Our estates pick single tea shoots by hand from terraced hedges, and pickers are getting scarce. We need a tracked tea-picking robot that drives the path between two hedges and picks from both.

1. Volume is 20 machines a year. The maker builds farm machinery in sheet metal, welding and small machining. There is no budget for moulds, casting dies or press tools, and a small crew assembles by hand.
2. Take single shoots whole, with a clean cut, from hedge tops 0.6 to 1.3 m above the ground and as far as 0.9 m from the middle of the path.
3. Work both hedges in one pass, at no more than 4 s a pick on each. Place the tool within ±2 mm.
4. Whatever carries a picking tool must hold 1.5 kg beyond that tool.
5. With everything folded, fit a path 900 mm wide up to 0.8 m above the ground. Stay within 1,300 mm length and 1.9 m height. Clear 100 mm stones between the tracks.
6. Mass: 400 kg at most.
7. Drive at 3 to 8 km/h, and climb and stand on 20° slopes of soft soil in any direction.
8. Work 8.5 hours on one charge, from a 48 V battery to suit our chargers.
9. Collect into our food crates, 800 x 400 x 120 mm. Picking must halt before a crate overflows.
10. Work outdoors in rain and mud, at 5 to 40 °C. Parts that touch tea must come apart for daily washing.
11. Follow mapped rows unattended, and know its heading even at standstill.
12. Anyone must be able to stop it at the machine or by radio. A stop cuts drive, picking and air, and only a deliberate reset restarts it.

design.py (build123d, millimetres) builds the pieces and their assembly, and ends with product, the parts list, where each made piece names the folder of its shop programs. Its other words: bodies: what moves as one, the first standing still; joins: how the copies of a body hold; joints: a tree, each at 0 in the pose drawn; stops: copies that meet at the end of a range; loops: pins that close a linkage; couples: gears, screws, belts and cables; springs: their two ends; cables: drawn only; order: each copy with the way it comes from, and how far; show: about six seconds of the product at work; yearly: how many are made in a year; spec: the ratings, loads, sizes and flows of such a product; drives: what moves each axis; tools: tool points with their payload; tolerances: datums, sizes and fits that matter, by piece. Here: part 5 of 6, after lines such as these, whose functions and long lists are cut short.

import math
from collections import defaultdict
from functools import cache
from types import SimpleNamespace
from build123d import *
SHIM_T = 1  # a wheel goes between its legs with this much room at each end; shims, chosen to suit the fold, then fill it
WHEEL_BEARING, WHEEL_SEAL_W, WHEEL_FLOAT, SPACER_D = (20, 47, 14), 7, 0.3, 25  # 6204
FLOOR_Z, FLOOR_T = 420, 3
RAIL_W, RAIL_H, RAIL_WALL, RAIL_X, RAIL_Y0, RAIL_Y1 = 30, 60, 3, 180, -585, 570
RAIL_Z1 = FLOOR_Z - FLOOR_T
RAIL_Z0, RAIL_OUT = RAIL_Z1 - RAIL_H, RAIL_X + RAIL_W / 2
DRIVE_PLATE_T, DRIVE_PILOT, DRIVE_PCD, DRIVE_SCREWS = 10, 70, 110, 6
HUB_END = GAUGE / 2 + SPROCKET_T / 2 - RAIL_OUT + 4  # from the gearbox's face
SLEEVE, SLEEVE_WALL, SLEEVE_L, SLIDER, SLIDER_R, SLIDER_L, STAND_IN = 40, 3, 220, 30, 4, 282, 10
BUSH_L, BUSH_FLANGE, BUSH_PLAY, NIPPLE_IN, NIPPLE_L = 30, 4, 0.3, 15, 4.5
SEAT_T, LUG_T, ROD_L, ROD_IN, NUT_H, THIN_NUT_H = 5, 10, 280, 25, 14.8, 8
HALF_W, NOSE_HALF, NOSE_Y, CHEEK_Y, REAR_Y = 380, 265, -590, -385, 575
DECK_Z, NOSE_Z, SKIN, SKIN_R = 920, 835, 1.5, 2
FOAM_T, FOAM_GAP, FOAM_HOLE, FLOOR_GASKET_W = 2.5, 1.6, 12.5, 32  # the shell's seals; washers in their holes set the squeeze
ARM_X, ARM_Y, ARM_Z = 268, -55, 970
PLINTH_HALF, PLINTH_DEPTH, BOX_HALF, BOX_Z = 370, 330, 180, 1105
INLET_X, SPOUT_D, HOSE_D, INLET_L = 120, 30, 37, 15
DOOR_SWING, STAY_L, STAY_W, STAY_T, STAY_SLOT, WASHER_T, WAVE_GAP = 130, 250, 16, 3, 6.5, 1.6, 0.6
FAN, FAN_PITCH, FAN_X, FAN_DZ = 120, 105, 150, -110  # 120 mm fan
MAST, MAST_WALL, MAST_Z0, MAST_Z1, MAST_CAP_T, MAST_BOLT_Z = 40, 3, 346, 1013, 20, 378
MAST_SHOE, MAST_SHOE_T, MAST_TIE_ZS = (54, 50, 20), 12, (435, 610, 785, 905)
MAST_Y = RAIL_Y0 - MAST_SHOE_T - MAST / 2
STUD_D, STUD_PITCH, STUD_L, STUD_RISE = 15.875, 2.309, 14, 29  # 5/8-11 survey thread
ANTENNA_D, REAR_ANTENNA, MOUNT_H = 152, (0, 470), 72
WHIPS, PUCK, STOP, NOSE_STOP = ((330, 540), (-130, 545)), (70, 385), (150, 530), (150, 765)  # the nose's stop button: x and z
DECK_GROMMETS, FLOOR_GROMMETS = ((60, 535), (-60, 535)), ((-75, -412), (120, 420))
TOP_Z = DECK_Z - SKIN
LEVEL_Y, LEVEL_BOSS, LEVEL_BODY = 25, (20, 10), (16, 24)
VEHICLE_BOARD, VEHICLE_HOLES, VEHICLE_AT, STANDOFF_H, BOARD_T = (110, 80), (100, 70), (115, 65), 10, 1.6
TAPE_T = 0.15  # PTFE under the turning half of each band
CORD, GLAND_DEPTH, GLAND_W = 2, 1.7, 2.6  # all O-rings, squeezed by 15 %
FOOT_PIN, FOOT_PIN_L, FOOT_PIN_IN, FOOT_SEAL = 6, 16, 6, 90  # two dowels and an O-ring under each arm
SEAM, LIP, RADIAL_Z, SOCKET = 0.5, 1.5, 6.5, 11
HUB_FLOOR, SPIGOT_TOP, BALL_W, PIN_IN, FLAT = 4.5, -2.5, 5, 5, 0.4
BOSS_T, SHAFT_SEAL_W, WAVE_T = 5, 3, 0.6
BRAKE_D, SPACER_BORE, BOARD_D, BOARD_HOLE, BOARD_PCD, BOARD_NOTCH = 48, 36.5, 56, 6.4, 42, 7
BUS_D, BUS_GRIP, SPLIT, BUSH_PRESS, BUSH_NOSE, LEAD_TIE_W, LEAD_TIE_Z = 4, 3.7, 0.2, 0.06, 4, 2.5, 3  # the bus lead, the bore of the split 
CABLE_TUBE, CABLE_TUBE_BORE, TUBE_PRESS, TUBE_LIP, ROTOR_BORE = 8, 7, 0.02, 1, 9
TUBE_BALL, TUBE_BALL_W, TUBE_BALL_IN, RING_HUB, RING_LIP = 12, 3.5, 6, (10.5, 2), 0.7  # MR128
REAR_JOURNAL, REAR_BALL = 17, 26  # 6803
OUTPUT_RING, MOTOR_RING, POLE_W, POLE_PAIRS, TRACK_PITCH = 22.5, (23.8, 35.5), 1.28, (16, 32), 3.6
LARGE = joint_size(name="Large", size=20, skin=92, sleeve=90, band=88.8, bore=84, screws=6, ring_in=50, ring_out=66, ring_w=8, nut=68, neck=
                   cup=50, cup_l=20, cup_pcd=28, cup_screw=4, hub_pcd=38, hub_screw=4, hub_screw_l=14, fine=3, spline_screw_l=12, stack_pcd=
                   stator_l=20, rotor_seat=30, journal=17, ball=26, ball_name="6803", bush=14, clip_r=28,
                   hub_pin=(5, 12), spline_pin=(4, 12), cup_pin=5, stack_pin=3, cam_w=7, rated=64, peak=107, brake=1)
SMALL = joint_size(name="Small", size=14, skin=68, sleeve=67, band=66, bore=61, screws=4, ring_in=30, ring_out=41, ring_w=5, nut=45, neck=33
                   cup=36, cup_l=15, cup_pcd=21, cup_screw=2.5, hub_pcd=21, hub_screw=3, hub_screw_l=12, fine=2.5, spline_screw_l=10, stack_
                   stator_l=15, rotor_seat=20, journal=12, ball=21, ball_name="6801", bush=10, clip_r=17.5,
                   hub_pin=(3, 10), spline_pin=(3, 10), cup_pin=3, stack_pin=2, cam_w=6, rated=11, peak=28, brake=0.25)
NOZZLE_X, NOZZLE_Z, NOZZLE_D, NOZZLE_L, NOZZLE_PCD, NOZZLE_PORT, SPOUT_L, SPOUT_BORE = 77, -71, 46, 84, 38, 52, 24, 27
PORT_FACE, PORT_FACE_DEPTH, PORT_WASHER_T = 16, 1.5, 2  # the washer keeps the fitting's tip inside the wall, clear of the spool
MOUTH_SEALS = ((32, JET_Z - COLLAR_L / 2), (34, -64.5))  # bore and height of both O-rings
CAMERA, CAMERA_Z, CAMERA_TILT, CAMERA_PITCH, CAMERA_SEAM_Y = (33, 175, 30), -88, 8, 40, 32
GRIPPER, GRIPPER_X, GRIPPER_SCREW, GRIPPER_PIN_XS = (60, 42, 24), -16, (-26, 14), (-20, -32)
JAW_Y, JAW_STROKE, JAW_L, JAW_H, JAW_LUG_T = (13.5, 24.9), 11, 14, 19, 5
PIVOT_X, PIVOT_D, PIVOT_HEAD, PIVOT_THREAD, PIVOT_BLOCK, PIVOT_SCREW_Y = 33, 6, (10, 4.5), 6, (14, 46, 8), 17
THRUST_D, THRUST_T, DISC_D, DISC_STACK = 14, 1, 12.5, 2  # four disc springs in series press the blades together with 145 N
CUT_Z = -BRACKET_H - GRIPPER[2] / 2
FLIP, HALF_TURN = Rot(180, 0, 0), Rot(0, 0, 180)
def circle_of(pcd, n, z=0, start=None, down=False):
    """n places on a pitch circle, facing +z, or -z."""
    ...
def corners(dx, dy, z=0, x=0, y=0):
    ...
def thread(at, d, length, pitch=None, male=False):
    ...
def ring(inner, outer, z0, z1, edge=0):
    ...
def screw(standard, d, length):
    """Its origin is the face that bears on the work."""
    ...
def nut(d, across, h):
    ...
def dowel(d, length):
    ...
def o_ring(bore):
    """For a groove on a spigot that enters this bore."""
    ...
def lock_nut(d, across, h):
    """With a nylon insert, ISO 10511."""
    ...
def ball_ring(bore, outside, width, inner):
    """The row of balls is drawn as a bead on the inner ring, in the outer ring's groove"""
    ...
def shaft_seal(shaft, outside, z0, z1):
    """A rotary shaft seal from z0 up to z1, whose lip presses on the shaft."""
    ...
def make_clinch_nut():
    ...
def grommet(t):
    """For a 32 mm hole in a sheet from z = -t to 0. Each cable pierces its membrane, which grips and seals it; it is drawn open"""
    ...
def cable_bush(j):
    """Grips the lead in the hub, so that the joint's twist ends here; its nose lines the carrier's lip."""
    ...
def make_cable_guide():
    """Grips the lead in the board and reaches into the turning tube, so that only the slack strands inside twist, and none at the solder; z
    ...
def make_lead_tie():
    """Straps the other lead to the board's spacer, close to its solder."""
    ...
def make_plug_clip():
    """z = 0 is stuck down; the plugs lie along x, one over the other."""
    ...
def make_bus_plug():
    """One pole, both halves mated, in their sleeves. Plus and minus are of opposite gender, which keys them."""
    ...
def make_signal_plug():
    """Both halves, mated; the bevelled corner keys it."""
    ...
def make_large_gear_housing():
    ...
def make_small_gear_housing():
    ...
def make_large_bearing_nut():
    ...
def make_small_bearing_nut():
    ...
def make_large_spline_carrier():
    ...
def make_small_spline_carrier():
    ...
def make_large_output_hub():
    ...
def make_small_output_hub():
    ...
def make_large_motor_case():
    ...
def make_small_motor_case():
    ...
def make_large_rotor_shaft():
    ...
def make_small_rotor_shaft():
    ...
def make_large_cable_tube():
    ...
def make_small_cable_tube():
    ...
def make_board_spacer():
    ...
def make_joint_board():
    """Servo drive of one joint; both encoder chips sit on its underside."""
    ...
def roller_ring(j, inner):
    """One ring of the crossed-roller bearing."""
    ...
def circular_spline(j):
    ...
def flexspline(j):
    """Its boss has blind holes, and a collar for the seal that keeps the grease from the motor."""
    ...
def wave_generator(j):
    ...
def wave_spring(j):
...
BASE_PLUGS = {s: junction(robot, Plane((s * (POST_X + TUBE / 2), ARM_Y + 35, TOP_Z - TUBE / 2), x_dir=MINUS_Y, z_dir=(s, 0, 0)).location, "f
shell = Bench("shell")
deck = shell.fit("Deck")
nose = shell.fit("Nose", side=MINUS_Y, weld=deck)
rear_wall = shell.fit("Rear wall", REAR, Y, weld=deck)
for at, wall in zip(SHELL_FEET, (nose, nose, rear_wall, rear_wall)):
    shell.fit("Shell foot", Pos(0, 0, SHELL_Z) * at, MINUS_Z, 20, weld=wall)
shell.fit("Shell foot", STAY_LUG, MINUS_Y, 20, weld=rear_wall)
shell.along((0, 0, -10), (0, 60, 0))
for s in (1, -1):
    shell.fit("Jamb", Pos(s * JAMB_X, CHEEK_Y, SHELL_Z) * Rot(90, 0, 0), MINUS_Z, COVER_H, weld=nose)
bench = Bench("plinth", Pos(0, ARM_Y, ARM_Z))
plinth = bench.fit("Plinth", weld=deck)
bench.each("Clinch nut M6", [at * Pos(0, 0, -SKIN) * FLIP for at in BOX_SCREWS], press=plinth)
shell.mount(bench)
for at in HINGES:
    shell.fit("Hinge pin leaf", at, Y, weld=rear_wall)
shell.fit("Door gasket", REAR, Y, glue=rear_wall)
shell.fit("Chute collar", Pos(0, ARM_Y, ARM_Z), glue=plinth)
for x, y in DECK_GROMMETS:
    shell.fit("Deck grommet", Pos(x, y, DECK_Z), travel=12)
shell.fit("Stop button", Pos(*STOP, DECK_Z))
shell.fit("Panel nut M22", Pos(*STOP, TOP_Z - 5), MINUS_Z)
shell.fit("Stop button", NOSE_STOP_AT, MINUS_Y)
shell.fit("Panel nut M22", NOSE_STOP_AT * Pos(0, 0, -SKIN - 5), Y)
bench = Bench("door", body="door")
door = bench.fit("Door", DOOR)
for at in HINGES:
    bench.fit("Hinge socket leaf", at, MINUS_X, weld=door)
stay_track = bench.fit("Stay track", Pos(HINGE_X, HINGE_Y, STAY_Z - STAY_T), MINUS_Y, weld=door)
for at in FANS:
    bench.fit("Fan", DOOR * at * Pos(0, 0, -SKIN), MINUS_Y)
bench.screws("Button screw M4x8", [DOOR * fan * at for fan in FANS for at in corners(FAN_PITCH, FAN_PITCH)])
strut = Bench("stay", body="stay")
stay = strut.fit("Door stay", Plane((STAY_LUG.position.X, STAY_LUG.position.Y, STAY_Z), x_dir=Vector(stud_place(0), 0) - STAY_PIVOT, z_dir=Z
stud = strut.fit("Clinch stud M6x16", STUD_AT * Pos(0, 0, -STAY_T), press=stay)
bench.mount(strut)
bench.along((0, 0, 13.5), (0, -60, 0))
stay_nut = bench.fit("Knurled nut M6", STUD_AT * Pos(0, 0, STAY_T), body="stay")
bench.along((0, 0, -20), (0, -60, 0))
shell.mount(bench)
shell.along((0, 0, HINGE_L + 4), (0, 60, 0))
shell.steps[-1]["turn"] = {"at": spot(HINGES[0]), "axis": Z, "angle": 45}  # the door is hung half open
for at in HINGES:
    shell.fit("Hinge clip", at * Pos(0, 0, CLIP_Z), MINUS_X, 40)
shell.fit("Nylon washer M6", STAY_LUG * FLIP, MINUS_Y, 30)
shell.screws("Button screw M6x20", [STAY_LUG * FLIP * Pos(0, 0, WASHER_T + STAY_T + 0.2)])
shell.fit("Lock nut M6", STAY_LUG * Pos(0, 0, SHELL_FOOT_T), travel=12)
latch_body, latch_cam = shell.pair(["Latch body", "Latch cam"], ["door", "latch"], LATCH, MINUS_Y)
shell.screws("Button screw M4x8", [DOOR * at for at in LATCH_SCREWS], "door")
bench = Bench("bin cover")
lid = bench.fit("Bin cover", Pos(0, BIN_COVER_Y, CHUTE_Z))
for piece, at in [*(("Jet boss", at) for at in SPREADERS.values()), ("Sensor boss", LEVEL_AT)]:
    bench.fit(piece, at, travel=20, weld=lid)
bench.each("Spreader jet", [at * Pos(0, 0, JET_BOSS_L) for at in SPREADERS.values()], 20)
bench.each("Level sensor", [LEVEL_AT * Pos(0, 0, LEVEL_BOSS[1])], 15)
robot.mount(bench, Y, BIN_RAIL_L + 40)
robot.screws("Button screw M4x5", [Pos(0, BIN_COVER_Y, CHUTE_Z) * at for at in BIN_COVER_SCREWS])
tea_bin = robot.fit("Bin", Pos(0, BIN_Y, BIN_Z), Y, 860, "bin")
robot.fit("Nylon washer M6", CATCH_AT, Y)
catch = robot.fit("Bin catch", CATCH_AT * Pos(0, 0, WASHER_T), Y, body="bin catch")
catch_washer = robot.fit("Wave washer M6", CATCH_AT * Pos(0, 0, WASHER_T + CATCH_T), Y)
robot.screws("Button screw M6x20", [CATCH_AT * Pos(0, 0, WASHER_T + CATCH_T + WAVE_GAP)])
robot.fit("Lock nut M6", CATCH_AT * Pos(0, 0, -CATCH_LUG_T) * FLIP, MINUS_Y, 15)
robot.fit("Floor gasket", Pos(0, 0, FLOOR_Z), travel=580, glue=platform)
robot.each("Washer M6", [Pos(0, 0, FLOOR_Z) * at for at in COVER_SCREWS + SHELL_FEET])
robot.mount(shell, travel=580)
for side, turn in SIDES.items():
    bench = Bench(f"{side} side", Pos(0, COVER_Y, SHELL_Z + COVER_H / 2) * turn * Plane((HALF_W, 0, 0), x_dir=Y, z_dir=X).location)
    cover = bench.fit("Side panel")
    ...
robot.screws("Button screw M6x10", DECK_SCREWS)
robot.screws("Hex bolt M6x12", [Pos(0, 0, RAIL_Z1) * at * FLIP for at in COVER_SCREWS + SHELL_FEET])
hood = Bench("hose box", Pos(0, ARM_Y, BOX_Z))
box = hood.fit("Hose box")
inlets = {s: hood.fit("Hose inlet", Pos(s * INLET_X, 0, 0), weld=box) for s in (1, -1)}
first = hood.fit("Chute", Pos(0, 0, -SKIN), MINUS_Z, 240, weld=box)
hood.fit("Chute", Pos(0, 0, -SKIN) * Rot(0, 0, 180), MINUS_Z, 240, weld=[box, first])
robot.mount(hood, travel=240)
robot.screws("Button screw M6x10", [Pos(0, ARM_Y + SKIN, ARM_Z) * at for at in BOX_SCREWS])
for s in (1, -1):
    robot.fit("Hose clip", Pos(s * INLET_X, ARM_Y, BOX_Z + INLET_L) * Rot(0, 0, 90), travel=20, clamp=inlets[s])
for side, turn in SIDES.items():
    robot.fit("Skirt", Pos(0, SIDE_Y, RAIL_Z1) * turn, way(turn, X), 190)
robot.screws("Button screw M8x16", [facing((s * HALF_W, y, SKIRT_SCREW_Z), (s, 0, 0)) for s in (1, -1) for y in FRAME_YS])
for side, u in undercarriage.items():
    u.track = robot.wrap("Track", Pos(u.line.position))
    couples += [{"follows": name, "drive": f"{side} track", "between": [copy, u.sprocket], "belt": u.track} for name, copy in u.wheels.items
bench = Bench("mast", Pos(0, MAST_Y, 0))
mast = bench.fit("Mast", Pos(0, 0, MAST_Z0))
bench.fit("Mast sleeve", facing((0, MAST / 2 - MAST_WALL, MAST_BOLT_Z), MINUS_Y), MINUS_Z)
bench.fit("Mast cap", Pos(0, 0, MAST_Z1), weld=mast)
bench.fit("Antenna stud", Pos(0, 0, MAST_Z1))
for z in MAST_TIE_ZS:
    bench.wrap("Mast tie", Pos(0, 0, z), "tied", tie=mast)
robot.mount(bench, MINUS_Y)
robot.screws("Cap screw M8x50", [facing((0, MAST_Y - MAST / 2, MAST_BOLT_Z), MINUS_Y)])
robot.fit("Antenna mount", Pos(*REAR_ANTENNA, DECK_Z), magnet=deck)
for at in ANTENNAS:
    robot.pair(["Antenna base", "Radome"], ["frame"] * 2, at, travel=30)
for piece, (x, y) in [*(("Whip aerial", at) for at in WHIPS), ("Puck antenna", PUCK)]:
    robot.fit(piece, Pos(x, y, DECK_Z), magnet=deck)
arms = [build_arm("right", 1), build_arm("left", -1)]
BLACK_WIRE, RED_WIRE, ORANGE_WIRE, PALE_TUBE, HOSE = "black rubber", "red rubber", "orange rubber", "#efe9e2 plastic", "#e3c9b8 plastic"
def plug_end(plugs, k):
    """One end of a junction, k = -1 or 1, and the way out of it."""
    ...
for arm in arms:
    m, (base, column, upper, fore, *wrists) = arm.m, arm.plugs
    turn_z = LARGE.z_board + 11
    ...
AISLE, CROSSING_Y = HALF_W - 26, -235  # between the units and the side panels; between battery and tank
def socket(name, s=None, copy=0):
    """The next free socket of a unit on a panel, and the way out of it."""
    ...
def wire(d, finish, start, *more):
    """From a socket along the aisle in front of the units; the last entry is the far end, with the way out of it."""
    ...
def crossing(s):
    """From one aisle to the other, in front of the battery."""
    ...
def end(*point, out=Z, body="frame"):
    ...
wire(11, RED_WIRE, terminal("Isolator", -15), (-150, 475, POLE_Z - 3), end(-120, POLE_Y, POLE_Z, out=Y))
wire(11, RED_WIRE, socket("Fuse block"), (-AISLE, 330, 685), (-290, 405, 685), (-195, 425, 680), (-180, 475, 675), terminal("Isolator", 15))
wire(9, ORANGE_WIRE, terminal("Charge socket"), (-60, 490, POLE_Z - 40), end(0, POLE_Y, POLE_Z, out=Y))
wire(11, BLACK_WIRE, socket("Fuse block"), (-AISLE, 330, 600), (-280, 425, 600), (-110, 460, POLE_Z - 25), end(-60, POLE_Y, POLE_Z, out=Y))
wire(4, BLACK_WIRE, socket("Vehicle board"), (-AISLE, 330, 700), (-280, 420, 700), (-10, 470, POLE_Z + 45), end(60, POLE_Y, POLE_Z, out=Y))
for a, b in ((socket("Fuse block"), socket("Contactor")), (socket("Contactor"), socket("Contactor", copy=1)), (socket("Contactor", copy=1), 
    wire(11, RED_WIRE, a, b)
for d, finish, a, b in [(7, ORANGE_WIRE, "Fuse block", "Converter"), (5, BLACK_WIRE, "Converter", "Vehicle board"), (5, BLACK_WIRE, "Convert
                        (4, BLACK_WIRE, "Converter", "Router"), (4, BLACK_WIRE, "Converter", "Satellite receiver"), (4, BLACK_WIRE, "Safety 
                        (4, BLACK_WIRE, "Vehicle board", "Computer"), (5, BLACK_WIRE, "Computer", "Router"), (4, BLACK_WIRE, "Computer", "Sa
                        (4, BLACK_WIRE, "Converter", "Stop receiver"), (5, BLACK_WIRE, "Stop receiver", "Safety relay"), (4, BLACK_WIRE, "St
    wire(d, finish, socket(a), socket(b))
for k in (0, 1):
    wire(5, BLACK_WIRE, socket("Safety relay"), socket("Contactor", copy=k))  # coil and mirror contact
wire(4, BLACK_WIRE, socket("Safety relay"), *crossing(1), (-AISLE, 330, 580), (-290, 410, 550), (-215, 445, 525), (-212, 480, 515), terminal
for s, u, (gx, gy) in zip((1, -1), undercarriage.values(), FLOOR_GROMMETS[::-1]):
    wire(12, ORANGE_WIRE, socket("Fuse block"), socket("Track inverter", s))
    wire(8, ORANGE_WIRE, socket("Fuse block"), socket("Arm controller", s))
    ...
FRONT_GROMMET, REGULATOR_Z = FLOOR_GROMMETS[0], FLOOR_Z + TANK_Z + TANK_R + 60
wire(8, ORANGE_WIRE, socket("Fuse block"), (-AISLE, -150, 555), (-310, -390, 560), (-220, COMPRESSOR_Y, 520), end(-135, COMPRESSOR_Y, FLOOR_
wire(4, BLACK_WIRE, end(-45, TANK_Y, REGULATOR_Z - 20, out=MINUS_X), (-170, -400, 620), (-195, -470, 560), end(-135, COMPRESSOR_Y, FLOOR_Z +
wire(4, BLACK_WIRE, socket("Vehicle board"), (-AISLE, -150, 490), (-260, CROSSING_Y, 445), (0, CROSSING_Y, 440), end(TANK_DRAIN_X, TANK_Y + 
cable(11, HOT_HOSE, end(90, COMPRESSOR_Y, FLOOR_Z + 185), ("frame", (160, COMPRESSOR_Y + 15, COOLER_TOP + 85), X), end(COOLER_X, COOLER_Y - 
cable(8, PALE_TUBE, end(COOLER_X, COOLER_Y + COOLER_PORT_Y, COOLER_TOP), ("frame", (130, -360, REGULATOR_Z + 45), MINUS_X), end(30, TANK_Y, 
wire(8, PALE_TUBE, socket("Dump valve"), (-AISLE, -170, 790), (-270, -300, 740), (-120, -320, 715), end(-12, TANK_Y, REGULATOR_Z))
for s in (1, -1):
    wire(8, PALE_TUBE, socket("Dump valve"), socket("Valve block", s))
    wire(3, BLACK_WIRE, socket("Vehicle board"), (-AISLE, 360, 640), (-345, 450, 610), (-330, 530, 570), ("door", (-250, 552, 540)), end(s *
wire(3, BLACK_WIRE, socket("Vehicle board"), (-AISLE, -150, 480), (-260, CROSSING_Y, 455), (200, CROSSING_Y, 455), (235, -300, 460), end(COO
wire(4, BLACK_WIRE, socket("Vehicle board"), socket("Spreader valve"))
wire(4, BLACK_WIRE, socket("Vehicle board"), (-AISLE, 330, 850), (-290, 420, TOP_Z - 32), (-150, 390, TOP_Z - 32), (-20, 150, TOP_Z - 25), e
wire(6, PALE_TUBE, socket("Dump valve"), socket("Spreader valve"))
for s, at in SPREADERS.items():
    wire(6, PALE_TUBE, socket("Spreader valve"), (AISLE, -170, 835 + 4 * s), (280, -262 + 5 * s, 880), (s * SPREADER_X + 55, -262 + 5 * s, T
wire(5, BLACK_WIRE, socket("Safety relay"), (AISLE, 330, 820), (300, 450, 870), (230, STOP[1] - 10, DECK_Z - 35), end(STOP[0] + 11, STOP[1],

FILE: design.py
wire(5, BLACK_WIRE, socket("Safety relay"), (AISLE, -170, 760), (280, -390, NOSE_STOP[1]), (230, NOSE_Y + 45, NOSE_STOP[1]), end(NOSE_STOP[0] + 11, NOSE_Y + 35, NOSE_STOP[1], out=X))
wire(3, BLACK_WIRE, socket("Satellite receiver"), (AISLE, -170, 660), (260, -390, 600), (0, FRONT_GROMMET[1], 560), ("frame", (FRONT_GROMMET[0], FRONT_GROMMET[1] - 8, FLOOR_Z + 10), MINUS_Z),
     ("frame", (FRONT_GROMMET[0], FRONT_GROMMET[1] - 8, RAIL_Z1 - 6), MINUS_Z), ("frame", (-45, RAIL_Y0 + 20, RAIL_Z0 - 8), MINUS_Y), ("frame", (-38, NOSE_Y - 4, RAIL_Z0 + 20), Z),
     ("frame", (-34, NOSE_Y - 4, RAIL_Z1 - 5), Z), ("frame", (0, NOSE_Y - 5, MAST_TIE_ZS[0] - 3), Z), ("frame", (0, NOSE_Y - 5, MAST_Z1), Z), end(0, MAST_Y + 18, MAST_Z1 + STUD_RISE, out=MINUS_Z))


def to_deck(s, dx, dy):
    """From the aisle over the bin's cover, and up through a grommet."""
    x, y = DECK_GROMMETS[s < 0]
    return [(s * AISLE, 330, 860), (s * 290, 430, TOP_Z - 26), (s * 150, y + dy - 50, TOP_Z - 24), (s * 85, y + dy - 10, TOP_Z - 24), ("frame", (x + dx, y + dy, TOP_Z - 5), Z), ("frame", (x + dx, y + dy, DECK_Z + 8), Z)]


for unit_name, (x, y, z) in (("Satellite receiver", (REAR_ANTENNA[0] + 18, REAR_ANTENNA[1], MOUNT_H)), ("Router", (WHIPS[0][0] - 8, WHIPS[0][1], 25)), ("Router", (WHIPS[1][0] + 8, WHIPS[1][1], 25)), ("Stop receiver", (PUCK[0] + 28, PUCK[1] + 15, 12))):
    high = z == MOUNT_H
    gx, gy = DECK_GROMMETS[0]
    wire(3, BLACK_WIRE, socket(unit_name), *to_deck(1, 2, 9), ((gx + x) / 2 + 25 * (y < gy - 30), (gy + y) / 2 + 12, DECK_Z + (35 if high else 62)), end(x, y, DECK_Z + z, out=MINUS_Z if high else (1 if x < 200 else -1, 0, 0)))

# Outside each arm: points from the arm's foot, outward, rearward and up
HOSES = {1: [("frame", -203, 0, 280), ("frame", -224, 0, 416), ("upper", -197, 5, 560), ("upper", -127, 10, 652), ("upper", -35, 15, 674), ("fore", 53, 20, 600), ("fore", 62, 20, 528),
             ("fore", 118, -25, 435), ("hand", 222, -115, 340), ("hand", 312, -165, 255), ("hand", 335, -125, 190), ("hand", 305, -10, 180), ("hand", 278, 78, 178)],
         -1: [("frame", -203, 0, 280), ("frame", -219, 0, 416), ("upper", -186, 5, 560), ("upper", -105, 10, 660), ("fore", 92, 20, 622), ("fore", 98, 20, 520),
              ("fore", 118, 45, 440), ("hand", 180, 110, 405), ("hand", 290, 160, 375), ("hand", 358, 160, 295), ("hand", 325, 135, 215)]}
BUNDLES = {1: [("frame", -150, 520, 20), ("frame", -95, 360, 10), ("frame", -68, 215, 22), ("frame", -68, 150, 110), ("upper", -70, 120, 300), ("upper", -72, 100, 480), ("upper", -75, 70, 590), ("upper", -30, 62, 652),
               ("fore", 48, 66, 610), ("fore", 62, 68, 510), ("fore", 100, 200, 400), ("hand", 140, 315, 270), ("hand", 150, 320, 130)],
           -1: [("frame", -150, 520, 20), ("frame", -95, 360, 10), ("frame", -68, 215, 22), ("frame", -72, 150, 110), ("upper", -135, 90, 220), ("upper", -168, 40, 350), ("upper", -120, -10, 470), ("upper", -20, -30, 520),
                ("fore", 60, -28, 505), ("fore", 105, -35, 420), ("fore", 120, -75, 300), ("hand", 130, -70, 160)]}
CAMERA_LEADS = {1: [("frame", -150, 500, 5), ("frame", -100, 340, -20), ("frame", -78, 200, 12), ("frame", -78, 20, 30), ("frame", -62, -30, 150), ("upper", -58, -20, 330), ("upper", -85, 10, 500), ("upper", -70, 40, 610), ("upper", -10, 75, 655),
                    ("fore", 45, 75, 590), ("fore", 70, 66, 440), ("fore", 108, 10, 365), ("fore", 140, -52, 290), ("hand", 165, -50, 140), ("hand", 205, 30, 50), ("hand", 230, 60, -40), ("hand", 280, 130, -72), ("hand", 322, 215, 10), ("hand", 322, 240, 85)],
                -1: [("frame", -150, 500, 5), ("frame", -60, 340, -20), ("frame", 40, 200, 12), ("frame", 75, 40, 14), ("frame", 80, -45, 30), ("frame", 160, -50, 75), ("upper", 185, -40, 230), ("upper", 140, -20, 400), ("upper", 118, -15, 510),
                     ("fore", 150, -30, 440), ("fore", 128, -55, 340), ("hand", 165, -55, 235), ("hand", 270, -20, 160)]}
WRAP_D, WRAP_POINTS = 20, 9  # the spiral wrap round the three air tubes ends at the forearm
for arm in arms:
    s = arm.s
    path = lambda rows, dx=0, dy=0: [(getattr(arm, body, body), (s * (ARM_X + x + dx), ARM_Y + y + dy, ARM_Z + z)) for body, x, y, z in rows]
    wire(5, BLACK_WIRE, socket("Arm controller", s), (s * AISLE, 80, 850), (s * 305, 35, TOP_Z - 24), *plug_end(arm.plugs[0], -1))
    cable(HOSE_D, HOSE, end(s * INLET_X, ARM_Y, BOX_Z + INLET_L), *path(HOSES[s]), *on(arm.hand, arm.flange, (NOZZLE_X, 0, NOZZLE_Z + SPOUT_L, MINUS_Z)))
    ports = [(4, 6, 0, (GRIPPER_X - 25, GRIPPER[1] / 2 + 14, CUT_Z)), (4, 0, -6, (GRIPPER_X - 50, GRIPPER[1] / 2 + 14, CUT_Z)), (8, -5, 2, (NOZZLE_X, NOZZLE_D / 2 - PORT_FACE_DEPTH + PORT_WASHER_T + 18, NOZZLE_Z - NOZZLE_PORT))]
    for d, dx, dy, port in ports:
        wire(d, PALE_TUBE, socket("Valve block", s), *to_deck(s, dx, dy), *path(BUNDLES[s], dx, dy), (arm.hand, spot(arm.flange, *port), way(arm.flange, Y)))
    cable(WRAP_D, "#f1f1ee plastic", *path(BUNDLES[s][:WRAP_POINTS], -1))
    eye = arm.flange * CAMERA_AT
    feed = to_deck(s, 5, -6) if s > 0 else crossing(1) + to_deck(s, 5, -6)
    port = (spot(eye, CAMERA[0] / 2, CAMERA[1] / 2, 0), way(eye, Y)) if s > 0 else (spot(eye, CAMERA[0] / 2, 60, CAMERA[2] / 2), way(eye))
    wire(5, BLACK_WIRE, socket("Computer"), *feed, *path(CAMERA_LEADS[s]), (arm.hand, *port))
    body, at, ahead = [row for row in cables[-1]["through"] if row[0] == arm.fore][1]
    robot.wrap("Lead strap", Plane(at, x_dir=Vector(ahead).cross(Vector(0, s, 0)), z_dir=ahead).location, "tied", body)


def posture(turn=0, lift=0, open_=0, cut=0):
    """Both arms; the wrist keeps the tool upright."""
    move = {}
    for side, s in (("right", 1), ("left", -1)):
        move |= {f"{side} J1": s * turn, f"{side} J2": s * lift, f"{side} J3": -s * open_, f"{side} J4": s * (open_ - lift), f"{side} J5": s * turn / 4, f"{side} J6": -s * turn, f"{side} jaw": cut}
    return move


SHOW = [{"move": {**posture(0, 4, 72), "right track": 360, "left track": 360}, "seconds": 1.6}, {"move": posture(-20, 30, 78), "seconds": 1.1}, {"move": posture(-20, 30, 78, JAW_STROKE), "seconds": 0.3},
        {"move": posture(0, 8, 74), "seconds": 0.8}, {"move": posture(22, 36, 84), "seconds": 0.9}, {"move": posture(22, 36, 84, JAW_STROKE), "seconds": 0.3}, {"move": posture(), "seconds": 1.4}]

# ================================================================ pieces
STEEL, BLACK, WHITE, ARM_WHITE, GREY = "mild steel S235", "#1c1d20 paint", "#eeeeea paint", "#dbe3ea paint", "#8c989e paint"


def made(material, finish, *names, **more):
    return {name: {"folder": name.lower().replace(" ", "_"), "material": material, "finish": finish, **more} for name in names}


def bought(what, finish, material, grams, **more):
    return {"bought": what, "finish": finish, "material": material, "grams": grams, **more}


def seal(bore, material):
    return {"bought": f"ORING {bore - 2 * GLAND_DEPTH:g}x{CORD}", "material": material}


def joint_pieces(j, grams):
    n = j.name + " "
    reducer, brake = f"strain wave reducer set, size {j.size}, 100:1", f"spring-applied hollow brake 40 V 5 W, {j.brake} N m, {REAR_JOURNAL - 1} mm D bore"
    motor = f"frameless motor {j.stator} x {j.stator_l}, 36 V, " + ("0.85 N m at 8.5 A, 14.5 A peak" if j is LARGE else "0.16 N m at 1.5 A, 4 A peak")
    bearing = f"crossed-roller bearing {j.ring_in} x {j.ring_out} x {j.ring_w}"
    items = {"output bearing outer": (bearing, "steel"), "output bearing inner": (bearing, "steel"), "circular spline": (reducer, "steel"), "flexspline": (reducer, "steel"), "wave generator": (reducer, "steel"),
             "torque sensor": (f"joint torque sensor, {j.peak} N m", "aluminium"), "stator": (motor, "copper"), "rotor": (motor, "steel"), "brake body": (brake, "blackened steel"), "brake disc": (brake, "steel"),
             "motor encoder": (f"axial nonius encoder ring {MOTOR_RING[1]} x {REAR_JOURNAL - 1}, {POLE_PAIRS[1]} pole pairs", "black plastic"),
             "output encoder": (f"axial nonius encoder ring {OUTPUT_RING} x {CABLE_TUBE} on a lipped hub, {POLE_PAIRS[0]} pole pairs", "black plastic")}
    pieces = {n + name: bought(what, finish, "aluminium" if finish == "aluminium" else "steel", g) for (name, (what, finish)), g in zip(items.items(), grams)}
    pieces[n + "flexspline"]["threads"] = [thread(at, j.cup_screw, BOSS_T - 0.4) for at in circle_of(j.cup_pcd, j.screws, j.z_cup, down=True)]
    return {**pieces, n + "lip seal": bought(f"rotary shaft seal {j.neck} x {j.neck + 4} x 3", "black rubber", "rubber NBR", 2),
            n + "rotor seal": bought(f"rotary shaft seal {j.shoulder} x {j.shoulder + 6} x {SHAFT_SEAL_W}", "black rubber", "rubber FKM", 1),
            n + "wave spring": bought(f"wave washer for a {j.ball} mm bearing, 1.6 high when free, 30 N at {WAVE_T}", "blackened steel", "steel", 0.4),
            n + "slide tape": bought(f"self-adhesive glass-cloth tape with a PTFE face, 9 x {TAPE_T}", "grey plastic", "fabric", 0.7),
            n + "cable bush": bought(f"split strain-relief bush for a {j.bush} mm hole and a {BUS_D} mm lead", "black plastic", "PA6", 1), n + "cap seal": seal(j.bore, "rubber EPDM"),
            n + "rotor bearing inner": {"bought": "BEARING " + j.ball_name}, n + "rotor bearing outer": {"bought": "BEARING " + j.ball_name},  # sealed, 2RS
            **made("aluminium 7075-T6", "aluminium", n + "spline carrier", n + "output hub", n + "motor case"),
            **made("aluminium 7075-T6", "aluminium", n + "gear housing", threads=[thread(Pos(0, 0, -SEAM), j.nut, 3.5, 1)]),
            **made("steel C45", "blackened steel", n + "bearing nut", threads=[thread(Pos(0, 0, -SEAM), j.nut, 3.5, 1, True)]),
            **made("steel C45", "steel", n + "rotor shaft"), **made("stainless steel 304", "stainless steel", n + "cable tube"),
            **made("silicone", "#7f8c92 rubber" if j is LARGE else "#d3dbe2 rubber", n + "band")}


GEAR_MOTOR = "planetary gearbox 15:1 with brushless motor 48 V 2 kW, 6.4 N m at 3000 rpm, brake and encoder"
CUTTER = "gripper air cylinder with rack set, 16 mm bore, 22 mm stroke"
SCREWS = {"Cap screw": "ISO4762", "Button screw": "ISO7380", "Countersunk screw": "ISO10642", "Hex bolt": "ISO4017", "Set screw": "ISO4026"}
pieces = {
    **made(STEEL, BLACK, "Cross tube", "Track beam", "Sleeve stand", "Slider sleeve", "Spring lug", "Lug gusset", "Chassis post", "Post cap", "Rail", "Drive plate", "End tube", "Mast shoe", "Outrigger", "Platform", "Battery tray",
           "Idler fork", "Skirt", "Top rail", "Bridge", "Arm plate", "Frame post", "Frame foot", "Cross bar", "Bin rail", "Bin stop", "Catch lug", "Tray bearer", "Battery hook"),
    **made("stainless steel 304", "stainless steel", "Slider", threads=[thread(Pos(0, 0, SLIDER_L), 16, ROD_IN + 4)]), **made("PA12", "black plastic", "Slider bush"),
    **made("steel C45", BLACK, "Roller", "Idler", "Sprocket hub"), **made("steel C45", "zinc steel", "Axle", "Axle spacer"), **made("wear steel 450 HB", BLACK, "Sprocket"),
    **made(STEEL, "zinc steel", "Spring seat", "Stop tube", "Bin catch", "Door stay"), **made("aluminium 5052-H32", "aluminium", "Control panel", "Power panel", "Service bracket", "Bin cover"), **made("spring steel", "blackened steel", "Recoil spring"),
    **made("steel DC01", WHITE, "Deck", "Side panel", "Nose", "Rear wall", "Plinth", "Jamb", "Door"), **made(STEEL, WHITE, "Shell foot", "Stay track"),
    **made("stainless steel 304", WHITE, "Hose box"), **made("stainless steel 304", "stainless steel", "Hose inlet", "Chute"),
    **made("foam", "black foam", "Door gasket", "Floor gasket", "Boss seal", "Chute collar"), **made("aluminium 6063-T6", "aluminium", "Mast", "Mast sleeve", "Jet boss", "Sensor boss"), **made("aluminium 6061-T6", "aluminium", "Mast cap", threads=[thread(Pos(), 12, MAST_CAP_T)]),
    **made("stainless steel 303", "stainless steel", "Antenna stud", threads=[thread(Pos(0, 0, -4), 12, MAST_CAP_T - 4, male=True), thread(Pos(0, 0, STUD_RISE + STUD_L), STUD_D, STUD_L - 4, STUD_PITCH, True)]),
    **made("FR4", "green", "Joint board", "Vehicle board"),
    # The castings are solution-treated and aged to T6 before they are machined; the grade's name does not say so
    **made("aluminium A356", ARM_WHITE, "Column", "Knuckle", "Elbow housing", "Forearm end", "Wrist housing"), **made("aluminium 6061-T6", ARM_WHITE, "Arm base", "Tool flange"),
    **made("aluminium 6063-T6", ARM_WHITE, "Upper arm tube", "Forearm tube"), **made("silicone", "#7f8c92 rubber", "Link band"), **made("ASA", "#dbe3ea plastic", "Column cap", "Wrist cap"),
    **made("phenolic laminate", "#7a4a22 plastic", "Board spacer"), **made("aluminium 5052-H32", "aluminium", "Tool bracket", "Nozzle shelf"),
    **made("stainless steel 304", "stainless steel", "Nozzle body", "Nozzle mouth", "Hose spout"), **made("stainless steel 420", "stainless steel", "Blade"),
    **made(STEEL, "blackened steel", "Finger", "Pivot block"),
    **joint_pieces(LARGE, (45, 37, 110, 42, 80, 54, 210, 34, 75, 15, 16, 4)), **joint_pieces(SMALL, (13, 11, 43, 22, 40, 30, 78, 14, 75, 14, 17, 4)),

    **{name: {"bought": f"{SCREWS[name.rpartition(' ')[0]]} {name.rpartition(' ')[2]}"} for name in places if name.rpartition(" ")[0] in SCREWS},
    **{name: {"bought": "ISO2338 " + name.split()[1]} for name in places if name.startswith("Dowel")},  # hardened ones to ISO 8734, of the same sizes
    "Upper mouth seal": seal(MOUTH_SEALS[0][0], "silicone"), "Lower mouth seal": seal(MOUTH_SEALS[1][0], "silicone"), "Thin nut M16": {"bought": "ISO4035 M16"}, "Lock nut M4": {"bought": "ISO10511 M4"},
    "Axle shim": bought(f"shim washer 13 x {SPACER_D}, chosen from 0.5 to 1.5 in steps of 0.1", "zinc steel", "steel", 3),
    "Grease nipple": bought("cone grease nipple M6, short thread", "zinc steel", "steel", 3, threads=[thread(Pos(), 6, NIPPLE_L, male=True)]),
    "Lock washer M12": bought("wedge-lock washer pair M12", "zinc steel", "steel", 3),
    "Rivet nut M5": bought("flush rivet nut M5 x 12", "zinc steel", "steel", 2, threads=[thread(Pos(0, 0, -4), 5, 8)]),
    "Washer M12": {"bought": "ISO7089 M12"}, "Nut M16": {"bought": "ISO4032 M16"}, "Tension rod": {"bought": f"ROD M16x{ROD_L}"}, "Clinch nut M6": {"bought": "CLINCH M6"},
    "Washer M6": {"bought": "ISO7089 M6"}, "Nylon washer M6": {"bought": "NYLON M6"}, "Wave washer M6": {"bought": "DIN137 M6"}, "Lock nut M6": {"bought": "ISO7040 M6"}, "Knurled nut M6": {"bought": "DIN466 M6"},
    "Clinch stud M6x16": {"bought": "STUD M6x16"}, "Hinge clip": {"bought": "DIN6799 6"}, "Foot seal": {"bought": f"ORING {FOOT_SEAL}x{CORD}", "material": "rubber EPDM"},
    "Wheel bearing inner": {"bought": "BEARING 6204"}, "Wheel bearing outer": {"bought": "BEARING 6204"},  # sealed, 2RS, with C3 clearance
    "Wheel seal": bought(f"rotary shaft seal {SPACER_D} x {WHEEL_BEARING[1]} x {WHEEL_SEAL_W} with dust lip", "black rubber", "rubber NBR", 14),
    "Side seal": bought(f"self-adhesive foam tape 20 x {FOAM_T}", "#d8d8d4 foam", "foam", 15),
    "Shaft washer": bought("large washer ISO 7093, 12", "zinc steel", "steel", 22), "Key": bought("parallel key DIN 6885 A 8 x 7 x 32", "steel", "steel", 13),
    "Track": bought("rubber track 180 x 72 x 33, steel cords and cores", "#2a2927 rubber", "rubber NR", 19000),
    "Track gearbox": bought(GEAR_MOTOR, GREY, "cast iron", 9500, threads=[thread(at, 10, 18) for at in circle_of(DRIVE_PCD, DRIVE_SCREWS)]),
    "Track shaft": bought(GEAR_MOTOR, "steel", "steel", 4200, threads=[thread(Pos(0, 0, HUB_END - 1), 12, 24)]),
    "Track motor": bought(GEAR_MOTOR, GREY, "aluminium", 3200), "Track stator": bought(GEAR_MOTOR, "copper", "steel", 4200), "Track rotor": bought(GEAR_MOTOR, "steel", "steel", 2400),
    "Battery": bought("lithium iron phosphate battery 48 V 200 Ah with 150 A fuse, protection board, thermistors, charging port, CAN, handles, skids and hold-down feet", "#2b4f86 paint", "steel", 80000),
    "Compressor": bought("oil-free compressor, brushless with speed control, 48 V 950 W, 70 l/min at 7 bar", "dark grey paint", "aluminium", 9500),
    "Air tank": bought("air tank 4.5 l, 10 bar, with pressure sensor, safety valve, filter regulator and normally open drain valve 24 V 4 W", "#b02a22 paint", "steel", 4300),
    "Bin": bought("Euro container 800 x 400 x 120, closed grips, food grade", "#3f8a4a plastic", "PP", 2100),
    "Track inverter": bought("brushless motor controller 48 V 100 A peak, CAN, safe torque off", "aluminium", "aluminium", 1400),
    "Arm controller": bought("motion controller, 48 V in, regulated 40 V out, 6.5 A, 20 A peak, brake chopper, Ethernet, CAN, safe torque off", "dark grey paint", "aluminium", 1800),
    "Valve block": bought("manifold with a 5/3 solenoid valve, two coils, exhaust centre, and a 2/2 solenoid valve 24 V 2 W", "aluminium", "aluminium", 400),
    "Dump valve": bought("3/2 dump valve, normally closed and venting, with soft start, silencer and three outlets, 24 V 3 W", "aluminium", "aluminium", 420),
    "Spreader valve": bought("2/2 solenoid valve with two outlets 24 V 2 W", "aluminium", "aluminium", 150),
    "Aftercooler": bought("finned aftercooler for 100 l/min at 10 bar and 200 C, with fan 24 V 4 W", "aluminium", "aluminium", 1100),
    "Spreader jet": bought("blow nozzle M10 x 1, 1.5 mm orifice, with push-in socket for 6 mm tube", "stainless steel", "stainless steel 304", 16, threads=[thread(Pos(), 10, 6, 1, True)]),
    "Level sensor": bought("diffuse optical sensor M12 x 1, 24 V 0.5 W, background suppression at 25 mm", "stainless steel", "stainless steel 304", 25, threads=[thread(Pos(), 12, LEVEL_BOSS[1] + 1, 1, True)]),
    "Stop receiver": bought("radio remote-control receiver 24 V 4 W, CAN, two safety stop relays to PL d that open on loss of signal, with its hand transmitter", "#d9731a plastic", "PA6-GF30", 380),
    "Computer": bought("fanless GPU computer 24 V 60 W", "black paint", "aluminium", 1600),
    "Satellite receiver": bought("RTK receiver for two antennas with inertial sensor 12 V 3 W", "aluminium", "aluminium", 300),
    "Router": bought("4G/5G router 12 V 8 W", "black paint", "aluminium", 280), "Safety relay": bought("two-channel safety relay 24 V 3 W, six contacts, monitored reset", "#e2b814 plastic", "PA6", 250),
    "Converter": bought("DC-DC converter 48 V to 24 V 10 A and 12 V 5 A", "aluminium", "aluminium", 800),
    "Contactor": bought("contactor 48 V 200 A with precharge and mirror contact, coil 24 V 4 W", "black plastic", "PA6-GF30", 450),
    "Fuse block": bought("fuse block 58 V with minus bar: 2 x 60 A, 30 A, 2 x 20 A, 15 A", "black plastic", "PA6-GF30", 320), "Isolator": bought("battery isolator switch 48 V 250 A", "#c0281e plastic", "PA6-GF30", 260),
    "Charge socket": bought("charging socket 58 V 50 A with 40 A fuse", "dark grey plastic", "PA6-GF30", 180), "Reset button": bought("push button 24 V in a flanged case", "#2457a6 plastic", "PA6", 60),
    "Board pillar": bought("hexagon pillar M3 x 10, male and female", "brass", "brass", 2, threads=[thread(Pos(), 3, 5, male=True), thread(Pos(0, 0, STANDOFF_H), 3, 6)]),
    "Floor grommet": bought("membrane grommet for a 32 mm hole, 3 mm groove", "black rubber", "rubber EPDM", 6), "Deck grommet": bought("membrane grommet for a 32 mm hole, 1.5 mm groove", "black rubber", "rubber EPDM", 5),
    "Hinge pin leaf": bought("weld-on hinge 64 mm, pin grooved for a clip", WHITE, "steel", 42), "Hinge socket leaf": bought("weld-on hinge 64 mm, pin grooved for a clip", WHITE, "steel", 20),
    "Latch body": bought("quarter-turn latch with detent", "chrome", "zinc", 70, threads=[thread(Pos(0, v, 0), 4, 10) for v in (-20, 20)]), "Latch cam": bought("quarter-turn latch with detent", "chrome", "steel", 45),
    "Fan": bought("fan 120 mm 24 V 4 W with filter", "black plastic", "PBT-GF30", 160, threads=[thread(at, 4, 12) for at in corners(FAN_PITCH, FAN_PITCH)]),
    "Stop button": bought("emergency stop switch 22 mm, two break contacts", "#c0181e plastic", "PA6", 60, threads=[thread(Pos(), 22, 45, 1.5, True)]),
    "Panel nut M22": bought("panel nut M22 x 1.5", "black plastic", "PA6-GF30", 4, threads=[thread(Pos(0, 0, 5), 22, 5, 1.5)]),
    "Antenna base": bought("GNSS survey antenna, 5/8-11", "black plastic", "aluminium", 260, threads=[thread(FLIP, STUD_D, STUD_L + 3, STUD_PITCH)]), "Radome": bought("GNSS survey antenna, 5/8-11", "white plastic", "ASA", 140),
    "Antenna mount": bought("antenna mount with a pot magnet of 250 N, 5/8-11", "black paint", "steel", 380, threads=[thread(Pos(0, 0, MOUNT_H + STUD_L), STUD_D, STUD_L, STUD_PITCH, True)]),
    "Whip aerial": bought("4G/5G aerial with a foot magnet", "black plastic", "ABS", 110), "Puck antenna": bought("remote-control antenna with a foot magnet", "black plastic", "ABS", 120),
    "Mast tie": bought("cable tie 4 x 200", "white plastic", "PA6", 1), "Hose tie": bought("cable tie 4 x 370", "white plastic", "PA6", 2), "Base tie": bought("cable tie 4 x 340", "white plastic", "PA6", 2),
    "Hose clip": bought("worm-drive hose clip 25 to 40 mm", "stainless steel", "stainless steel 304", 20), "Lead strap": bought("hook-and-loop cable tie 16 x 150", "black fabric", "fabric", 2),
    "Status ring": bought("addressable LED ring 5 V 0.3 W", "#cfeee4 plastic", "PC", 9),
    "Cable guide": bought(f"split strain-relief bush for a {BOARD_HOLE} mm hole and a {BUS_D} mm lead", "white plastic", "PA6", 0.2), "Lead tie": bought("cable tie 2.5 x 200", "white plastic", "PA6", 0.5),
    "Bus plug": bought("single-pole in-line plug pair, 2 mm gold contacts in sleeves, 15 A, 30 A peak", "#e2b814 plastic", "brass", 1.2), "Signal plug": bought("keyed in-line plug pair, 4 poles, 1 A", "white plastic", "PA6", 0.3),
    "Plug clip": bought("self-adhesive cable clip", "black plastic", "PA6", 0.5),
    **{name: bought("ball bearing MR128 ZZ, 8 x 12 x 3.5", "steel", "steel", 0.5) for name in ("Tube bearing inner", "Tube bearing outer")},
    "Teach button": bought("push button M8 x 1", "stainless steel", "steel", 5, threads=[thread(Pos(), 8, 8, 1, True)]), "Tool socket": bought("M8 panel socket, 4 pins, with a 120 ohm cap", "black plastic", "brass", 6, threads=[thread(Pos(), 8, 8, 1, True)]),
    "Air fitting": bought("push-in fitting M10 x 1 for 8 mm tube", "brass", "brass", 14, threads=[thread(Pos(), 10, 6, 1, True)]),
    "Cutter fitting": bought("push-in fitting M5 for 4 mm tube", "brass", "brass", 3, threads=[thread(Pos(), 5, 4, male=True)]),
    "Camera": bought("stereo depth camera, USB 5 V 2 W", "aluminium", "aluminium", 170, threads=[thread(at, 4, 9) for at in CAMERA_HOLES]),
    "Gripper body": bought(CUTTER, "aluminium", "aluminium", 190, threads=[thread(Pos(0, 0, GRIPPER[2] / 2) * at, 5, 10) for at in GRIPPER_SCREWS] + [thread(at, 5, 5) for at in CUTTER_PORTS]),
    "Gripper jaw": bought(CUTTER, "blackened steel", "steel", 20), "Sealing washer": bought(f"sealing washer 10 x 15 x {PORT_WASHER_T}", "white plastic", "PA6", 0.2),
    "Pivot screw": bought(f"hardened shoulder screw {PIVOT_D} x {SHOULDER_L}, M5 x {PIVOT_THREAD}", "stainless steel", "steel", 6, threads=[thread(Pos(), 5, PIVOT_THREAD, male=True)]),
    "Thrust washer": bought(f"self-lubricating thrust washer {PIVOT_D} x {THRUST_D} x {THRUST_T}", "bronze", "sintered bronze", 1),
    "Pivot spring": bought(f"stack of four disc springs DIN 2093 C {DISC_D}, stainless, 3.2 high when free, 145 N at {DISC_STACK}", "stainless steel", "stainless spring steel 301", 1),
}


def copies(name, piece):
    return [at * piece for at in places[name]]


if __name__ == "__main__":
    assembly = Compound(children=[
        *copies("Cross tube", make_cross_tube()),  # Cross tube
        *copies("Track beam", make_track_beam()),  # Track beam
        *copies("Sleeve stand", make_sleeve_stand()),  # Sleeve stand
        *copies("Slider sleeve", make_slider_sleeve()),  # Slider sleeve
        *copies("Spring lug", make_spring_lug()),  # Spring lug
        *copies("Lug gusset", make_lug_gusset()),  # Lug gusset
        *copies("Chassis post", make_chassis_post()),  # Chassis post
        *copies("Post cap", make_post_cap()),  # Post cap
        *copies("Rail", make_rail()),  # Rail
        *copies("Drive plate", make_drive_plate()),  # Drive plate
        *copies("End tube", make_end_tube()),  # End tube
        *copies("Mast shoe", make_mast_shoe()),  # Mast shoe
        *copies("Outrigger", make_outrigger()),  # Outrigger
        *copies("Platform", make_platform()),  # Platform
        *copies("Clinch nut M6", make_clinch_nut()),  # Clinch nut M6
        *copies("Tray bearer", make_tray_bearer()),  # Tray bearer
        *copies("Battery tray", make_battery_tray()),  # Battery tray
        *copies("Battery hook", make_battery_hook()),  # Battery hook
        *copies("Floor grommet", grommet(FLOOR_T)),  # Floor grommet
        *copies("Roller", make_roller()),  # Roller
        *copies("Wheel bearing inner", ball_ring(*WHEEL_BEARING, True)),  # Wheel bearing inner
        *copies("Wheel bearing outer", ball_ring(*WHEEL_BEARING, False)),  # Wheel bearing outer
        *copies("Axle", make_axle()),  # Axle
        *copies("Wheel seal", shaft_seal(SPACER_D, WHEEL_BEARING[1], 0, WHEEL_SEAL_W)),  # Wheel seal
        *copies("Axle spacer", make_axle_spacer()),  # Axle spacer
        *copies("Axle shim", ring(13, SPACER_D, 0, SHIM_T)),  # Axle shim
        *copies("Washer M12", ring(13, 24, 0, 2.5)),  # Washer M12
        *copies("Hex bolt M12x25", screw("ISO4017", 12, 25)),  # Hex bolt M12x25
        *copies("Slider bush", make_slider_bush()),  # Slider bush
        *copies("Grease nipple", make_grease_nipple()),  # Grease nipple
        *copies("Idler fork", make_idler_fork()),  # Idler fork
        *copies("Slider", make_slider()),  # Slider
        *copies("Idler", make_idler()),  # Idler
        *copies("Hex bolt M12x30", screw("ISO4017", 12, 30)),  # Hex bolt M12x30
        *copies("Thin nut M16", nut(16, 24, THIN_NUT_H)),  # Thin nut M16
        *copies("Nut M16", nut(16, 24, NUT_H)),  # Nut M16
        *copies("Spring seat", make_spring_seat()),  # Spring seat
        *copies("Stop tube", make_stop_tube()),  # Stop tube
        *copies("Recoil spring", make_recoil_spring()),  # Recoil spring
        *copies("Tension rod", ring(0, 16, -ROD_L, 0)),  # Tension rod
        *copies("Track gearbox", make_track_gearbox()),  # Track gearbox
        *copies("Track shaft", make_track_shaft()),  # Track shaft
        *copies("Track motor", make_track_motor()),  # Track motor
        *copies("Track stator", make_track_stator()),  # Track stator
        *copies("Track rotor", make_track_rotor()),  # Track rotor
        *copies("Cap screw M10x25", screw("ISO4762", 10, 25)),  # Cap screw M10x25
        *copies("Key", make_key()),  # Key
        *copies("Sprocket hub", make_sprocket_hub()),  # Sprocket hub
        *copies("Sprocket", make_sprocket()),  # Sprocket
        *copies("Cap screw M8x25", screw("ISO4762", 8, 25)),  # Cap screw M8x25
        *copies("Shaft washer", ring(13, 37, 0, 3)),  # Shaft washer
        *copies("Lock washer M12", ring(13, 19.5, 0, 2)),  # Lock washer M12
        *copies("Battery", make_battery()),  # Battery
        *copies("Hex bolt M6x12", screw("ISO4017", 6, 12)),  # Hex bolt M6x12
        *copies("Compressor", make_compressor()),  # Compressor
        *copies("Air tank", make_air_tank()),  # Air tank
        *copies("Aftercooler", make_aftercooler()),  # Aftercooler
        *copies("Button screw M6x12", screw("ISO7380", 6, 12)),  # Button screw M6x12
        *copies("Service bracket", make_service_bracket()),  # Service bracket
        *copies("Isolator", unit("Isolator")),  # Isolator
        *copies("Charge socket", unit("Charge socket")),  # Charge socket
        *copies("Reset button", unit("Reset button")),  # Reset button
        *copies("Button screw M4x8", screw("ISO7380", 4, 8)),  # Button screw M4x8
        *copies("Top rail", make_top_rail()),  # Top rail
        *copies("Bridge", make_bridge()),  # Bridge
        *copies("Arm plate", make_arm_plate()),  # Arm plate
        *copies("Frame post", make_frame_post()),  # Frame post
        *copies("Frame foot", make_frame_foot()),  # Frame foot
        *copies("Rivet nut M5", ring(5, RIVET_NUT_D, -12, 0)),  # Rivet nut M5
        *copies("Cross bar", make_cross_bar()),  # Cross bar
        *copies("Bin rail", make_bin_rail()),  # Bin rail
        *copies("Bin stop", make_bin_stop()),  # Bin stop
        *copies("Catch lug", make_catch_lug()),  # Catch lug
        *copies("Dowel 6x16", dowel(6, 16)),  # Dowel 6x16
        *copies("Boss seal", make_boss_seal()),  # Boss seal
        *copies("Foot seal", o_ring(FOOT_SEAL + 2 * GLAND_DEPTH)),  # Foot seal
        *copies("Hex bolt M8x12", screw("ISO4017", 8, 12)),  # Hex bolt M8x12
        *copies("Control panel", make_control_panel()),  # Control panel
        *copies("Track inverter", unit("Track inverter")),  # Track inverter
        *copies("Arm controller", unit("Arm controller")),  # Arm controller
        *copies("Valve block", unit("Valve block")),  # Valve block
        *copies("Spreader valve", unit("Spreader valve")),  # Spreader valve
        *copies("Dump valve", unit("Dump valve")),  # Dump valve
        *copies("Computer", unit("Computer")),  # Computer
        *copies("Satellite receiver", unit("Satellite receiver")),  # Satellite receiver
        *copies("Router", unit("Router")),  # Router
        *copies("Safety relay", unit("Safety relay")),  # Safety relay
        *copies("Stop receiver", unit("Stop receiver")),  # Stop receiver
        *copies("Button screw M5x16", screw("ISO7380", 5, 16)),  # Button screw M5x16
        *copies("Power panel", make_power_panel()),  # Power panel
        *copies("Converter", unit("Converter")),  # Converter
        *copies("Contactor", unit("Contactor")),  # Contactor
        *copies("Fuse block", unit("Fuse block")),  # Fuse block
        *copies("Board pillar", make_board_pillar()),  # Board pillar
        *copies("Vehicle board", make_vehicle_board()),  # Vehicle board
        *copies("Button screw M3x6", screw("ISO7380", 3, 6)),  # Button screw M3x6
        *copies("Bus plug", make_bus_plug()),  # Bus plug
        *copies("Signal plug", make_signal_plug()),  # Signal plug
        *copies("Plug clip", make_plug_clip()),  # Plug clip
        *copies("Deck", make_deck()),  # Deck

        *copies("Nose", make_nose()),  # Nose
        *copies("Rear wall", make_rear_wall()),  # Rear wall
        *copies("Shell foot", make_shell_foot()),  # Shell foot
        *copies("Jamb", make_jamb()),  # Jamb
        *copies("Plinth", make_plinth()),  # Plinth
        *copies("Hinge pin leaf", hinge_leaf(False)),  # Hinge pin leaf
        *copies("Door gasket", make_door_gasket()),  # Door gasket
        *copies("Chute collar", make_chute_collar()),  # Chute collar
        *copies("Deck grommet", grommet(SKIN)),  # Deck grommet
        *copies("Stop button", make_stop_button()),  # Stop button
        *copies("Panel nut M22", nut(22, 28, 5)),  # Panel nut M22
        *copies("Door", make_door()),  # Door
        *copies("Hinge socket leaf", hinge_leaf(True)),  # Hinge socket leaf
        *copies("Stay track", make_stay_track()),  # Stay track
        *copies("Fan", make_fan()),  # Fan
        *copies("Hinge clip", make_hinge_clip()),  # Hinge clip
        *copies("Door stay", make_door_stay()),  # Door stay
        *copies("Clinch stud M6x16", ring(0, 6, 0, 16)),  # Clinch stud M6x16
        *copies("Nylon washer M6", ring(6.4, 12, 0, WASHER_T)),  # Nylon washer M6
        *copies("Button screw M6x20", screw("ISO7380", 6, 20)),  # Button screw M6x20
        *copies("Lock nut M6", lock_nut(6, 10, 7)),  # Lock nut M6
        *copies("Knurled nut M6", make_knurled_nut()),  # Knurled nut M6
        *copies("Latch body", make_latch_body()),  # Latch body
        *copies("Latch cam", make_latch_cam()),  # Latch cam
        *copies("Bin cover", make_bin_cover()),  # Bin cover
        *copies("Jet boss", make_jet_boss()),  # Jet boss
        *copies("Sensor boss", make_sensor_boss()),  # Sensor boss
        *copies("Spreader jet", make_spreader_jet()),  # Spreader jet
        *copies("Level sensor", make_level_sensor()),  # Level sensor
        *copies("Button screw M4x5", screw("ISO7380", 4, 5)),  # Button screw M4x5
        *copies("Bin", make_bin()),  # Bin
        *copies("Bin catch", make_bin_catch()),  # Bin catch
        *copies("Wave washer M6", ring(6.4, 12, 0, 0.5)),  # Wave washer M6
        *copies("Floor gasket", make_floor_gasket()),  # Floor gasket
        *copies("Washer M6", ring(6.4, 12, 0, WASHER_T)),  # Washer M6
        *copies("Side panel", make_side_panel()),  # Side panel
        *copies("Side seal", make_side_seal()),  # Side seal
        *copies("Button screw M6x10", screw("ISO7380", 6, 10)),  # Button screw M6x10
        *copies("Hose box", make_hose_box()),  # Hose box
        *copies("Hose inlet", make_hose_inlet()),  # Hose inlet
        *copies("Chute", make_chute()),  # Chute
        *copies("Hose clip", make_hose_clip()),  # Hose clip
        *copies("Skirt", make_skirt()),  # Skirt
        *copies("Button screw M8x16", screw("ISO7380", 8, 16)),  # Button screw M8x16
        *copies("Track", make_track()),  # Track
        *copies("Mast", make_mast()),  # Mast
        *copies("Mast sleeve", make_mast_sleeve()),  # Mast sleeve
        *copies("Mast cap", make_mast_cap()),  # Mast cap
        *copies("Antenna stud", make_antenna_stud()),  # Antenna stud
        *copies("Mast tie", make_mast_tie()),  # Mast tie
        *copies("Cap screw M8x50", screw("ISO4762", 8, 50)),  # Cap screw M8x50
        *copies("Antenna mount", make_antenna_mount()),  # Antenna mount
        *copies("Antenna base", make_antenna_base()),  # Antenna base
        *copies("Radome", make_radome()),  # Radome
        *copies("Whip aerial", make_whip_aerial()),  # Whip aerial
        *copies("Puck antenna", make_puck_antenna()),  # Puck antenna
        *copies("Large gear housing", make_large_gear_housing()),  # Large gear housing
        *copies("Large output bearing outer", roller_ring(LARGE, False)),  # Large output bearing outer
        *copies("Large output bearing inner", roller_ring(LARGE, True)),  # Large output bearing inner
        *copies("Large bearing nut", make_large_bearing_nut()),  # Large bearing nut
        *copies("Large lip seal", lip_seal(LARGE)),  # Large lip seal
        *copies("Large spline carrier", make_large_spline_carrier()),  # Large spline carrier
        *copies("Large wave spring", wave_spring(LARGE)),  # Large wave spring
        *copies("Large cable tube", make_large_cable_tube()),  # Large cable tube
        *copies("Dowel 5x12", dowel(5, 12)),  # Dowel 5x12
        *copies("Dowel 4x12", dowel(4, 12)),  # Dowel 4x12
        *copies("Large circular spline", circular_spline(LARGE)),  # Large circular spline
        *copies("Cap screw M3x12", screw("ISO4762", 3, 12)),  # Cap screw M3x12
        *copies("Large output hub", make_large_output_hub()),  # Large output hub
        *copies("Large cable bush", cable_bush(LARGE)),  # Large cable bush
        *copies("Cap screw M4x14", screw("ISO4762", 4, 14)),  # Cap screw M4x14
        *copies("Large motor case", make_large_motor_case()),  # Large motor case
        *copies("Large stator", stator(LARGE)),  # Large stator
        *copies("Large rotor shaft", make_large_rotor_shaft()),  # Large rotor shaft
        *copies("Large rotor", rotor(LARGE)),  # Large rotor
        *copies("Large rotor bearing inner", ball_ring(LARGE.journal, LARGE.ball, BALL_W, True)),  # Large rotor bearing inner
        *copies("Large rotor bearing outer", ball_ring(LARGE.journal, LARGE.ball, BALL_W, False)),  # Large rotor bearing outer
        *copies("Large torque sensor", torque_sensor(LARGE)),  # Large torque sensor
        *copies("Large flexspline", flexspline(LARGE)),  # Large flexspline
        *copies("Large rotor seal", rotor_seal(LARGE)),  # Large rotor seal
        *copies("Cap screw M4x8", screw("ISO4762", 4, 8)),  # Cap screw M4x8
        *copies("Large wave generator", wave_generator(LARGE)),  # Large wave generator
        *copies("Tube bearing inner", ball_ring(CABLE_TUBE, TUBE_BALL, TUBE_BALL_W, True)),  # Tube bearing inner
        *copies("Tube bearing outer", ball_ring(CABLE_TUBE, TUBE_BALL, TUBE_BALL_W, False)),  # Tube bearing outer
        *copies("Large brake body", brake_body(LARGE)),  # Large brake body
        *copies("Large brake disc", brake_disc(LARGE)),  # Large brake disc
        *copies("Large motor encoder", motor_encoder(LARGE)),  # Large motor encoder
        *copies("Large output encoder", output_encoder(LARGE)),  # Large output encoder
        *copies("Board spacer", make_board_spacer()),  # Board spacer
        *copies("Joint board", make_joint_board()),  # Joint board
        *copies("Cable guide", make_cable_guide()),  # Cable guide
        *copies("Lead tie", make_lead_tie()),  # Lead tie
        *copies("Cap screw M2.5x20", screw("ISO4762", 2.5, 20)),  # Cap screw M2.5x20
        *copies("Small gear housing", make_small_gear_housing()),  # Small gear housing
        *copies("Small output bearing outer", roller_ring(SMALL, False)),  # Small output bearing outer
        *copies("Small output bearing inner", roller_ring(SMALL, True)),  # Small output bearing inner
        *copies("Small bearing nut", make_small_bearing_nut()),  # Small bearing nut
        *copies("Small lip seal", lip_seal(SMALL)),  # Small lip seal
        *copies("Small spline carrier", make_small_spline_carrier()),  # Small spline carrier
        *copies("Small wave spring", wave_spring(SMALL)),  # Small wave spring
        *copies("Small cable tube", make_small_cable_tube()),  # Small cable tube
        *copies("Dowel 3x10", dowel(3, 10)),  # Dowel 3x10
        *copies("Small circular spline", circular_spline(SMALL)),  # Small circular spline
        *copies("Cap screw M2.5x10", screw("ISO4762", 2.5, 10)),  # Cap screw M2.5x10
        *copies("Small output hub", make_small_output_hub()),  # Small output hub
        *copies("Small cable bush", cable_bush(SMALL)),  # Small cable bush
        *copies("Small motor case", make_small_motor_case()),  # Small motor case
        *copies("Small stator", stator(SMALL)),  # Small stator
        *copies("Small rotor shaft", make_small_rotor_shaft()),  # Small rotor shaft
        *copies("Small rotor", rotor(SMALL)),  # Small rotor
        *copies("Small rotor bearing inner", ball_ring(SMALL.journal, SMALL.ball, BALL_W, True)),  # Small rotor bearing inner
        *copies("Small rotor bearing outer", ball_ring(SMALL.journal, SMALL.ball, BALL_W, False)),  # Small rotor bearing outer
        *copies("Small torque sensor", torque_sensor(SMALL)),  # Small torque sensor
        *copies("Small flexspline", flexspline(SMALL)),  # Small flexspline
        *copies("Small rotor seal", rotor_seal(SMALL)),  # Small rotor seal
        *copies("Cap screw M2.5x8", screw("ISO4762", 2.5, 8)),  # Cap screw M2.5x8
        *copies("Small wave generator", wave_generator(SMALL)),  # Small wave generator
        *copies("Cap screw M2.5x12", screw("ISO4762", 2.5, 12)),  # Cap screw M2.5x12
        *copies("Small brake body", brake_body(SMALL)),  # Small brake body
        *copies("Small brake disc", brake_disc(SMALL)),  # Small brake disc
